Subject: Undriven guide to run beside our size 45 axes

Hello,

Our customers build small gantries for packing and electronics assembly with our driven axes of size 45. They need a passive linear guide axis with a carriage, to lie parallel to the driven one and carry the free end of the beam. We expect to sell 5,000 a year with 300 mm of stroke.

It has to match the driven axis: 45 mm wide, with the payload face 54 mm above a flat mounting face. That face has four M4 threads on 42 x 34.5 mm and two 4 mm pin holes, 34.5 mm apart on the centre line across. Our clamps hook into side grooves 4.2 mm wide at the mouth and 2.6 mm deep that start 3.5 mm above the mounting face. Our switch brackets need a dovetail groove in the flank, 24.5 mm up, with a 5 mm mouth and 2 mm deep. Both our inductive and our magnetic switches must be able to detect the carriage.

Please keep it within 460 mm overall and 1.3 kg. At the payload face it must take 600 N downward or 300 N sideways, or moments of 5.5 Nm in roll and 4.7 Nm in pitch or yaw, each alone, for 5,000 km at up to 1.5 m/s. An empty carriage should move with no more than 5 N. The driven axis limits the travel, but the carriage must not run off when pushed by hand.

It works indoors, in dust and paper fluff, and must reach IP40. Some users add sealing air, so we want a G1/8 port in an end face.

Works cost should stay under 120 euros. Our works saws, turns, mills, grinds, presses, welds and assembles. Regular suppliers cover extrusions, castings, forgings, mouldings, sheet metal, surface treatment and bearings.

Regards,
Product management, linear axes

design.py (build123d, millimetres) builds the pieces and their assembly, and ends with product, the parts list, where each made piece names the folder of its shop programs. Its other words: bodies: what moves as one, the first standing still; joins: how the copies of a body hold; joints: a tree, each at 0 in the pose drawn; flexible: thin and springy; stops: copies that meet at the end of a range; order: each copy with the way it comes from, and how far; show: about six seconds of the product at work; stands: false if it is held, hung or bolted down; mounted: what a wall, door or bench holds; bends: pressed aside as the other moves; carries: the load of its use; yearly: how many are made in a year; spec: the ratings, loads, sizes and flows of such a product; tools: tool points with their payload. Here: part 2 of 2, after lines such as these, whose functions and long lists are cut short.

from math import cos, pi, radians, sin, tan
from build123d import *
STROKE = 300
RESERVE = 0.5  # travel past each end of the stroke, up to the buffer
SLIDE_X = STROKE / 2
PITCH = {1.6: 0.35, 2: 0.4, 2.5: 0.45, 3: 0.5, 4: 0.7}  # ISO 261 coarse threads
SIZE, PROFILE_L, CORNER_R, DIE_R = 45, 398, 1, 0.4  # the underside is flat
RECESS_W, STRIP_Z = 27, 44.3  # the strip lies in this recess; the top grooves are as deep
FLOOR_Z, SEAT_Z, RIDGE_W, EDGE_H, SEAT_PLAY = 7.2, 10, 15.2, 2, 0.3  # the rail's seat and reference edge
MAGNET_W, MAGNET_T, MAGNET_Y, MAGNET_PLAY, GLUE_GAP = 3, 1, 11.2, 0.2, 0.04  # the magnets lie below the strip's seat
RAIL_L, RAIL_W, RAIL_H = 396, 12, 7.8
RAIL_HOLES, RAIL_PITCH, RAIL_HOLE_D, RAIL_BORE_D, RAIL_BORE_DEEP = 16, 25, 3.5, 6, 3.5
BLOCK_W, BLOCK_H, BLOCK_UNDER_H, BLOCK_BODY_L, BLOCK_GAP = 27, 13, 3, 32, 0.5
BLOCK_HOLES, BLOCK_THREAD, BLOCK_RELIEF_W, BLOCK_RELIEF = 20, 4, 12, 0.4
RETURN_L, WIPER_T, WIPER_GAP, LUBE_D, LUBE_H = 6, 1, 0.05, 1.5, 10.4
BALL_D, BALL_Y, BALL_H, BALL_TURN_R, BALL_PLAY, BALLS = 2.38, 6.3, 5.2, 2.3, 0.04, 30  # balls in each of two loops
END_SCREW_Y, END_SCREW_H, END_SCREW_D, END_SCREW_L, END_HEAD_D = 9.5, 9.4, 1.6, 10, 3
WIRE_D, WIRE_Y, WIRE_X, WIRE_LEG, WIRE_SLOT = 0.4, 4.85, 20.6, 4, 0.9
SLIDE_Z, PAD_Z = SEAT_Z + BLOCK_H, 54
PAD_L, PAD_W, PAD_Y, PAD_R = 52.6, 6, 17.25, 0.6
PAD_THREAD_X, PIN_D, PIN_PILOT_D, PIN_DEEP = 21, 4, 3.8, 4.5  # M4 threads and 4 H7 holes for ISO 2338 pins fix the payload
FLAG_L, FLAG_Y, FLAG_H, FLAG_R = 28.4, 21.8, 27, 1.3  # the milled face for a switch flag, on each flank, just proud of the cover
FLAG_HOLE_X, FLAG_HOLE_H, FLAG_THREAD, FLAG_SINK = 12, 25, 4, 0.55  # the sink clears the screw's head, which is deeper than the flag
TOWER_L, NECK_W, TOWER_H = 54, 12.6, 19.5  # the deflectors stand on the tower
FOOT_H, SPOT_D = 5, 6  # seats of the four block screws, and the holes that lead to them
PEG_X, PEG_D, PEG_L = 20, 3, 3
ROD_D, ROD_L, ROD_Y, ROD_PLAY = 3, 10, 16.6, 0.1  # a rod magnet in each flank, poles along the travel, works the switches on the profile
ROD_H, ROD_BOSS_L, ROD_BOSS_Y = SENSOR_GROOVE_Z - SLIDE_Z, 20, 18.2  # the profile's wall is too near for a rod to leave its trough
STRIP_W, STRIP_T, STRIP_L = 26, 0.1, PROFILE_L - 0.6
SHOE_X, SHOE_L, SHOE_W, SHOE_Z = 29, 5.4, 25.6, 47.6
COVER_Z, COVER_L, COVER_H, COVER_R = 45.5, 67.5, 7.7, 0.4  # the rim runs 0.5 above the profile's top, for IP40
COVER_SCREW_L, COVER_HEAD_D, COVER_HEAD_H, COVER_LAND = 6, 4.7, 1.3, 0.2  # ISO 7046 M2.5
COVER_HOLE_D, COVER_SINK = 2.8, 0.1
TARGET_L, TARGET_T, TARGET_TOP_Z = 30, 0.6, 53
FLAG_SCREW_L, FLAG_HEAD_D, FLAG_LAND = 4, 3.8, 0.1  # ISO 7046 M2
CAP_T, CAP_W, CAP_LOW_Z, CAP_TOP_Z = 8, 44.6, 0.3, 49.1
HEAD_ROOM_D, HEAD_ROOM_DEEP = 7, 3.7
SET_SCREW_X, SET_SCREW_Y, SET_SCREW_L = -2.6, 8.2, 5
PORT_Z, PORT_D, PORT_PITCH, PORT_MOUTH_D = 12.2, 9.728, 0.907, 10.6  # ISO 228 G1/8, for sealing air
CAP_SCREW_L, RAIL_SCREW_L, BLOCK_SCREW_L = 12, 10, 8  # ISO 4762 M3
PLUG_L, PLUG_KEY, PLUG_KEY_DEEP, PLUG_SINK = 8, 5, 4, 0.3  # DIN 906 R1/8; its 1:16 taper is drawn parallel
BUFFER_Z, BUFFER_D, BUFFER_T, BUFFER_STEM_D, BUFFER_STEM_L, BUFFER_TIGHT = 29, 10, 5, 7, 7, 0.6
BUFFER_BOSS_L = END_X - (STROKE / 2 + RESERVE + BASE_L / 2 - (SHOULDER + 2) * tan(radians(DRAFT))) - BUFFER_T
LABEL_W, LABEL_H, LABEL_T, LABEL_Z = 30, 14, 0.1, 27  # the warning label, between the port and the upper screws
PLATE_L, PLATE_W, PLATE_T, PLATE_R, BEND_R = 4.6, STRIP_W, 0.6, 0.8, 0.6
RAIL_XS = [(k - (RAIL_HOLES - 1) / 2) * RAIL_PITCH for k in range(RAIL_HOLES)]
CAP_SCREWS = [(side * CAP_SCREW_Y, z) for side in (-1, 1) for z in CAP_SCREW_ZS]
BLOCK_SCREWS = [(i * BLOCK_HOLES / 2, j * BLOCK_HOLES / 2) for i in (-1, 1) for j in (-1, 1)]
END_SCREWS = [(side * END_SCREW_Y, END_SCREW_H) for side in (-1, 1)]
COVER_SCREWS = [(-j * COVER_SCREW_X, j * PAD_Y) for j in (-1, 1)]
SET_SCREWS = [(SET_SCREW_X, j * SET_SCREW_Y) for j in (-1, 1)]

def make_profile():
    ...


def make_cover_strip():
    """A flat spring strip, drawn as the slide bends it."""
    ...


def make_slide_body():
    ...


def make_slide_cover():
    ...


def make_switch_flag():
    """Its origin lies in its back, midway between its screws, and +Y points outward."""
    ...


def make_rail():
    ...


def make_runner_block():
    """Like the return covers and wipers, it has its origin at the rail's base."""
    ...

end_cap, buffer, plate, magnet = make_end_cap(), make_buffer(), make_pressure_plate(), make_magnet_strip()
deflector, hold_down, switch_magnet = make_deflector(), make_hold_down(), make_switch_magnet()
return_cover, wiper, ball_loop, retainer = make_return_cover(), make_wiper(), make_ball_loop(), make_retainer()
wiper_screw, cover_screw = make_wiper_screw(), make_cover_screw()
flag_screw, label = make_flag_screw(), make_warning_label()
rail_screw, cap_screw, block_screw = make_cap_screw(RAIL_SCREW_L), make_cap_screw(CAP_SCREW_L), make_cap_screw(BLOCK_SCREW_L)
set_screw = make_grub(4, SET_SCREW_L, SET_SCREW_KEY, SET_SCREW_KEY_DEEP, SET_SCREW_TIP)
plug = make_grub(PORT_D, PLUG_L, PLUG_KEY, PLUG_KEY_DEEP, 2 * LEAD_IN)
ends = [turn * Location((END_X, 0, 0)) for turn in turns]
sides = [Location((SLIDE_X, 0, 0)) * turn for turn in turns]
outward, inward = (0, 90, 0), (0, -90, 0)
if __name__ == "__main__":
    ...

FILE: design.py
    assembly = Compound(children=[
        Location((0, 0, 0)) * make_profile(),  # Profile-1
        *[Location((0, side * MAGNET_Y, STRIP_Z - MAGNET_T - MAGNET_PLAY + GLUE_GAP)) * magnet for side in (-1, 1)],  # Magnet strip
        Location((0, 0, SEAT_Z)) * make_rail(),  # Rail-1
        *[Location((x, 0, SEAT_Z + RAIL_H - RAIL_BORE_DEEP)) * rail_screw for x in RAIL_XS],  # Rail screw
        Location((SLIDE_X, 0, SEAT_Z)) * make_runner_block(),  # Runner block-1
        *[side * Location((BLOCK_BODY_L / 2, 0, SEAT_Z)) * return_cover for side in sides],  # Return cover
        *[side * Location((BLOCK_BODY_L / 2 + RETURN_L, 0, SEAT_Z)) * wiper for side in sides],  # Wiper
        *[side * Location((BLOCK_BODY_L / 2 + RETURN_L + WIPER_T, y, SEAT_Z + z), outward) * wiper_screw for side in sides for y, z in END_SCREWS],  # Wiper screw
        *[side * Location((0, WIRE_Y, SEAT_Z + BALL_H)) * retainer for side in sides],  # Ball retainer
        *[side * Location((0, BALL_Y + BALL_TURN_R, SEAT_Z + BALL_H)) * ball_loop for side in sides],  # Ball loop
        Location((SLIDE_X, 0, SLIDE_Z)) * make_slide_body(),  # Slide body-1
        *[Location((SLIDE_X + x, y, SLIDE_Z + FOOT_H)) * block_screw for x, y in BLOCK_SCREWS],  # Block screw
        *[side * Location((-ROD_L / 2, ROD_Y, SLIDE_Z + ROD_H), outward) * switch_magnet for side in sides],  # Switch magnet
        *[side * Location((PEG_X, 0, SLIDE_Z + TOWER_H)) * deflector for side in sides],  # Deflector
        Location((0, 0, STRIP_Z)) * make_cover_strip(),  # Cover strip-1
        *[side * Location((SHOE_X, 0, SHOE_Z)) * hold_down for side in sides],  # Hold-down
        Location((SLIDE_X, 0, COVER_Z)) * make_slide_cover(),  # Slide cover-1
        *[Location((SLIDE_X + x, y, COVER_Z + COVER_H - COVER_SINK)) * cover_screw for x, y in COVER_SCREWS],  # Cover screw
        Location((SLIDE_X, FLAG_Y, SLIDE_Z + FLAG_HOLE_H)) * make_switch_flag(),  # Switch flag-1
        *[Location((SLIDE_X + x, FLAG_Y + TARGET_T, SLIDE_Z + FLAG_HOLE_H), (-90, 0, 0)) * flag_screw for x in (-FLAG_HOLE_X, FLAG_HOLE_X)],  # Flag screw
        *[end * end_cap for end in ends],  # End cap
        *[end * Location((-BUFFER_BOSS_L, 0, BUFFER_Z), inward) * buffer for end in ends],  # Buffer
        *[end * Location((CAP_T - PLUG_SINK, 0, PORT_Z), outward) * plug for end in ends],  # Plug
        *[end * Location((CAP_T, 0, LABEL_Z), outward) * label for end in ends],  # Warning label
        *[end * Location((CAP_T - HEAD_ROOM_DEEP, y, z), outward) * cap_screw for end in ends for y, z in CAP_SCREWS],  # Cap screw
        *[end * Location((0, 0, STRIP_Z + STRIP_T)) * plate for end in ends],  # Pressure plate
        *[end * Location((x, y, STRIP_Z + STRIP_T + PLATE_T + SET_SCREW_L)) * set_screw for end in ends for x, y in SET_SCREWS],  # Set screw
    ])


def copies(name, count, first=1):
    return [f"{name}-{k}" for k in range(first, first + count)]


def thread(d, pitch, start, end, male=False):
    return {"male": male, "d": d, "pitch": pitch, "from": list(start), "to": list(end)}


GUIDE = "miniature ball rail guide size 12, rail 396 mm with one long runner block, C 3240 N"
BLOCK_PARTS = ["Runner block-1", *copies("Return cover", 2), *copies("Wiper", 2), *copies("Wiper screw", 4),
               *copies("Ball retainer", 2), *copies("Ball loop", 2)]
UP, DOWN, ACROSS, FAR, NEAR = [0, 0, 1], [0, 0, -1], [0, 1, 0], [1, 0, 0], [-1, 0, 0]
PAD_MIDDLE = [SLIDE_X, 0, PAD_Z]

product = {
    "name": "Guide axis, size 45, 300 mm stroke",
    "yearly": 5000,
    "pieces": {
        "Profile": {"folder": "profile", "material": "aluminium 6063-T6", "finish": "anodised aluminium"},
        "End cap": {"folder": "end_cap", "material": "aluminium A380", "finish": "#a9abad paint"},
        "Buffer": {"folder": "buffer", "material": "rubber NBR", "finish": "black rubber"},
        "Pressure plate": {"folder": "pressure_plate", "material": "stainless steel 304", "finish": "stainless steel"},
        "Cover strip": {"folder": "cover_strip", "material": "stainless spring steel 301", "finish": "stainless steel", "flexible": True},
        "Slide body": {"folder": "slide_body", "material": "aluminium A380", "finish": "aluminium"},
        "Deflector": {"folder": "deflector", "material": "PA6", "finish": "black plastic"},
        "Hold-down": {"folder": "hold_down", "material": "acetal (POM)", "finish": "black plastic"},
        "Slide cover": {"folder": "slide_cover", "material": "acetal (POM)", "finish": "white plastic"},
        "Switch flag": {"folder": "switch_flag", "material": "stainless steel 430", "finish": "stainless steel"},
        "Rail": {"bought": GUIDE, "material": "stainless steel 420", "finish": "steel", "grams": 242},
        "Runner block": {"bought": GUIDE, "material": "stainless steel 420", "finish": "steel",
                         "threads": [thread(3, PITCH[3], (x, y, BLOCK_H), (x, y, BLOCK_H - BLOCK_THREAD)) for x, y in BLOCK_SCREWS]
                         + [thread(END_SCREW_D, PITCH[END_SCREW_D], (end * BLOCK_BODY_L / 2, y, z), (end * (BLOCK_BODY_L / 2 - BLOCK_THREAD), y, z))
                            for end in (-1, 1) for y, z in END_SCREWS]},
        "Return cover": {"bought": GUIDE, "material": "acetal (POM)", "finish": "#2f4a5c plastic"},
        "Wiper": {"bought": GUIDE, "material": "TPU", "finish": "black plastic"},
        "Wiper screw": {"bought": GUIDE, "material": "stainless steel 304", "finish": "steel",
                        "threads": [thread(END_SCREW_D, PITCH[END_SCREW_D], (0, 0, -WIPER_T), (0, 0, -END_SCREW_L), True)]},
        "Ball retainer": {"bought": GUIDE, "material": "stainless spring steel 301", "finish": "steel"},
        "Ball loop": {"bought": GUIDE, "material": "stainless steel 420", "finish": "chrome"},
        "Magnet strip": {"bought": "bonded ferrite magnet tape 3 x 1, cut to length", "material": "bonded ferrite", "finish": "#2b2826 plastic", "grams": 4.3},
        "Switch magnet": {"bought": f"MAGNET {ROD_D}x{ROD_L}", "finish": "black paint"},  # NdFeB, epoxy coated
        "Rail screw": {"bought": f"ISO4762 M3x{RAIL_SCREW_L}", "finish": "stainless steel"},
        "Block screw": {"bought": f"ISO4762 M3x{BLOCK_SCREW_L}", "finish": "stainless steel"},
        "Cap screw": {"bought": f"ISO4762 M3x{CAP_SCREW_L}", "finish": "stainless steel"},
        "Set screw": {"bought": f"ISO4026 M4x{SET_SCREW_L}", "finish": "stainless steel"},
        "Cover screw": {"bought": "countersunk screw ISO 7046 M2.5x6, cross recess", "material": "stainless steel 304", "finish": "stainless steel",
                        "threads": [thread(2.5, PITCH[2.5], (0, 0, -COVER_HEAD_H), (0, 0, -COVER_SCREW_L), True)]},
        "Flag screw": {"bought": "countersunk screw ISO 7046 M2x4, cross recess", "material": "stainless steel 304", "finish": "stainless steel",
                       "threads": [thread(2, PITCH[2], (0, 0, -FLAG_LAND - (FLAG_HEAD_D - 2) / 2), (0, 0, -FLAG_SCREW_L), True)]},
        "Warning label": {"bought": "printed label 30 x 14, self-adhesive, signs ISO 7010 W024 and M002", "material": "polyester (PET)",
                          "finish": "#f4c20d plastic", "grams": 0.06},
        "Plug": {"bought": "hexagon socket pipe plug DIN 906 R1/8", "material": "stainless steel 304", "finish": "stainless steel",
                 "threads": [thread(PORT_D, PORT_PITCH, (0, 0, 0), (0, 0, -PLUG_L), True)]},
    },
    "bodies": {
        "frame": ["Profile-1"],
        "slide": ["Slide body-1", *BLOCK_PARTS, *copies("Block screw", 4), *copies("Switch magnet", 2), *copies("Deflector", 2),
                  *copies("Hold-down", 2), "Slide cover-1", *copies("Cover screw", 2), "Switch flag-1", *copies("Flag screw", 2)],
    },
    # The axis's own screws go in with threadlocker and the plugs with thread sealant; the set screws take 0.15 Nm, and so clamp with 190 N each.
    "joins": [
        *[[magnet, "Profile-1", "glue"] for magnet in copies("Magnet strip", 2)],
        *[["Cover strip-1", magnet, "magnet"] for magnet in copies("Magnet strip", 2)],
        *[[f"Buffer-{k}", f"End cap-{k}", "press"] for k in (1, 2)],
        *[[deflector, "Slide body-1", "press"] for deflector in copies("Deflector", 2)],
        *[[magnet, "Slide body-1", "glue"] for magnet in copies("Switch magnet", 2)],
        *[[shoe, "Slide cover-1", "press"] for shoe in copies("Hold-down", 2)],
        ["Slide cover-1", "Slide body-1", "snap"],
        *[[f"Warning label-{k}", f"End cap-{k}", "glue"] for k in (1, 2)],
    ],
    # The axis is passive: the driven axis beside it moves and holds the slide, so it has no drive, brake, cable or board.
    "joints": [{"name": "travel", "type": "slide", "on": "frame", "moves": "slide", "at": [SLIDE_X, 0, SEAT_Z + BALL_H], "axis": FAR,
                "range": [-STROKE - RESERVE, RESERVE]}],
    "stops": [{"joint": "travel", "at": RESERVE, "between": ["Slide body-1", "Buffer-1"]},
              {"joint": "travel", "at": -STROKE - RESERVE, "between": ["Slide body-1", "Buffer-2"]}],
    # The strip stands still, and its wave travels with the slide, touching only deflectors and hold-downs;
    # it clears the slide body by 1 and the cover by 0.5. The wave is drawn where the slide stands
    "bends": [["Cover strip-1", other] for other in (*copies("Deflector", 2), *copies("Hold-down", 2))],
    "tools": [{"on": "Slide body-1", "at": PAD_MIDDLE, "payload_kg": 61}],  # the rated 600 N; the payload's screws reach 6 to 8 into the pads
    "order": [
        {"put": ["Profile-1"]},
        {"put": copies("Magnet strip", 2), "from": UP, "travel": 10},
        {"put": ["Rail-1"], "from": UP, "travel": 45},
        {"put": copies("Rail screw", RAIL_HOLES), "from": UP, "travel": 45},
        {"group": "carriage", "steps": [
            {"put": BLOCK_PARTS},
            {"put": ["Slide body-1"], "from": UP, "travel": 15},
            {"put": ["Switch magnet-1"], "from": ACROSS, "travel": 10},
            {"put": ["Switch magnet-2"], "from": [0, -1, 0], "travel": 10},
            {"put": copies("Block screw", 4), "from": UP, "travel": 40},
            {"put": copies("Deflector", 2), "from": UP, "travel": 20}]},
        # The block comes on its transport mandrel, which is butted against the rail's end, and is pushed from one onto the other.
        {"put": ["@carriage"], "from": FAR, "travel": 90},
        {"put": ["Cover strip-1"], "from": UP, "travel": 20},
        # The cover goes on while the strip's ends are free: its hold-downs form the wave, which draws the ends in and lays them flat.
        {"group": "cover", "steps": [
            {"put": ["Slide cover-1"]},
            {"put": copies("Hold-down", 2), "from": DOWN, "travel": 12}]},
        {"put": ["@cover"], "from": UP, "travel": 20},
        {"put": copies("Cover screw", 2), "from": UP, "travel": 15},
        {"put": ["Switch flag-1"], "from": ACROSS, "travel": 15},
        {"put": copies("Flag screw", 2), "from": ACROSS, "travel": 15},
        {"put": copies("Pressure plate", 2), "from": UP, "travel": 10},
        *[step for k, way, back in ((1, FAR, NEAR), (2, NEAR, FAR)) for step in (
            {"group": f"cap {k}", "steps": [
                {"put": [f"End cap-{k}"]},
                {"put": [f"Buffer-{k}"], "from": back, "travel": 15},
                {"put": [f"Plug-{k}"], "from": way, "travel": 15},
                {"put": [f"Warning label-{k}"], "from": way, "travel": 15}]},
            {"put": [f"@cap {k}"], "from": way, "travel": 30},
            {"put": copies("Cap screw", 4, 4 * k - 3), "from": way, "travel": 25})],
        {"put": copies("Set screw", 4), "from": UP, "travel": 12},
    ],
    "show": [{"move": {"travel": -STROKE}, "seconds": 2}, {"move": {"travel": -STROKE / 3}, "seconds": 1.3},
             {"move": {"travel": -2 * STROKE / 3}, "seconds": 1}, {"move": {"travel": 0}, "seconds": 1.7}],
    "carries": [{"on": ["Slide body-1"], "newtons": 600}],
    "stands": False,
    "mounted": ["Profile-1"],
    "spec": {
        "size": [PROFILE_L + 2 * (CAP_T + LABEL_T), SIZE, PAD_Z], "grams": 1155, "ip": 40,
        "mates": [["End cap-1", "G1/8"], ["Slide body-1", "M4"]],
        # Here the full forces act on the pads, as a static proof: 11.6 Nm of roll at most, against the block's static 33.5 Nm.
        # 600 N down and 300 N sideways; 5.5 Nm in roll and 4.7 Nm in pitch and yaw are each given as a force at the pads' height, off the slide's middle
        "loads": [{"on": "Slide body-1", "newtons": round(newtons), "way": way, "at": [SLIDE_X + x, y, PAD_Z]} for newtons, way, x, y in (
            (600, DOWN, 0, 0), (300, ACROSS, 0, 0), (5500 / PAD_Y, DOWN, 0, PAD_Y),
            (4700 / PAD_THREAD_X, DOWN, PAD_THREAD_X, 0), (4700 / PAD_THREAD_X, ACROSS, PAD_THREAD_X, 0))],
    },
}
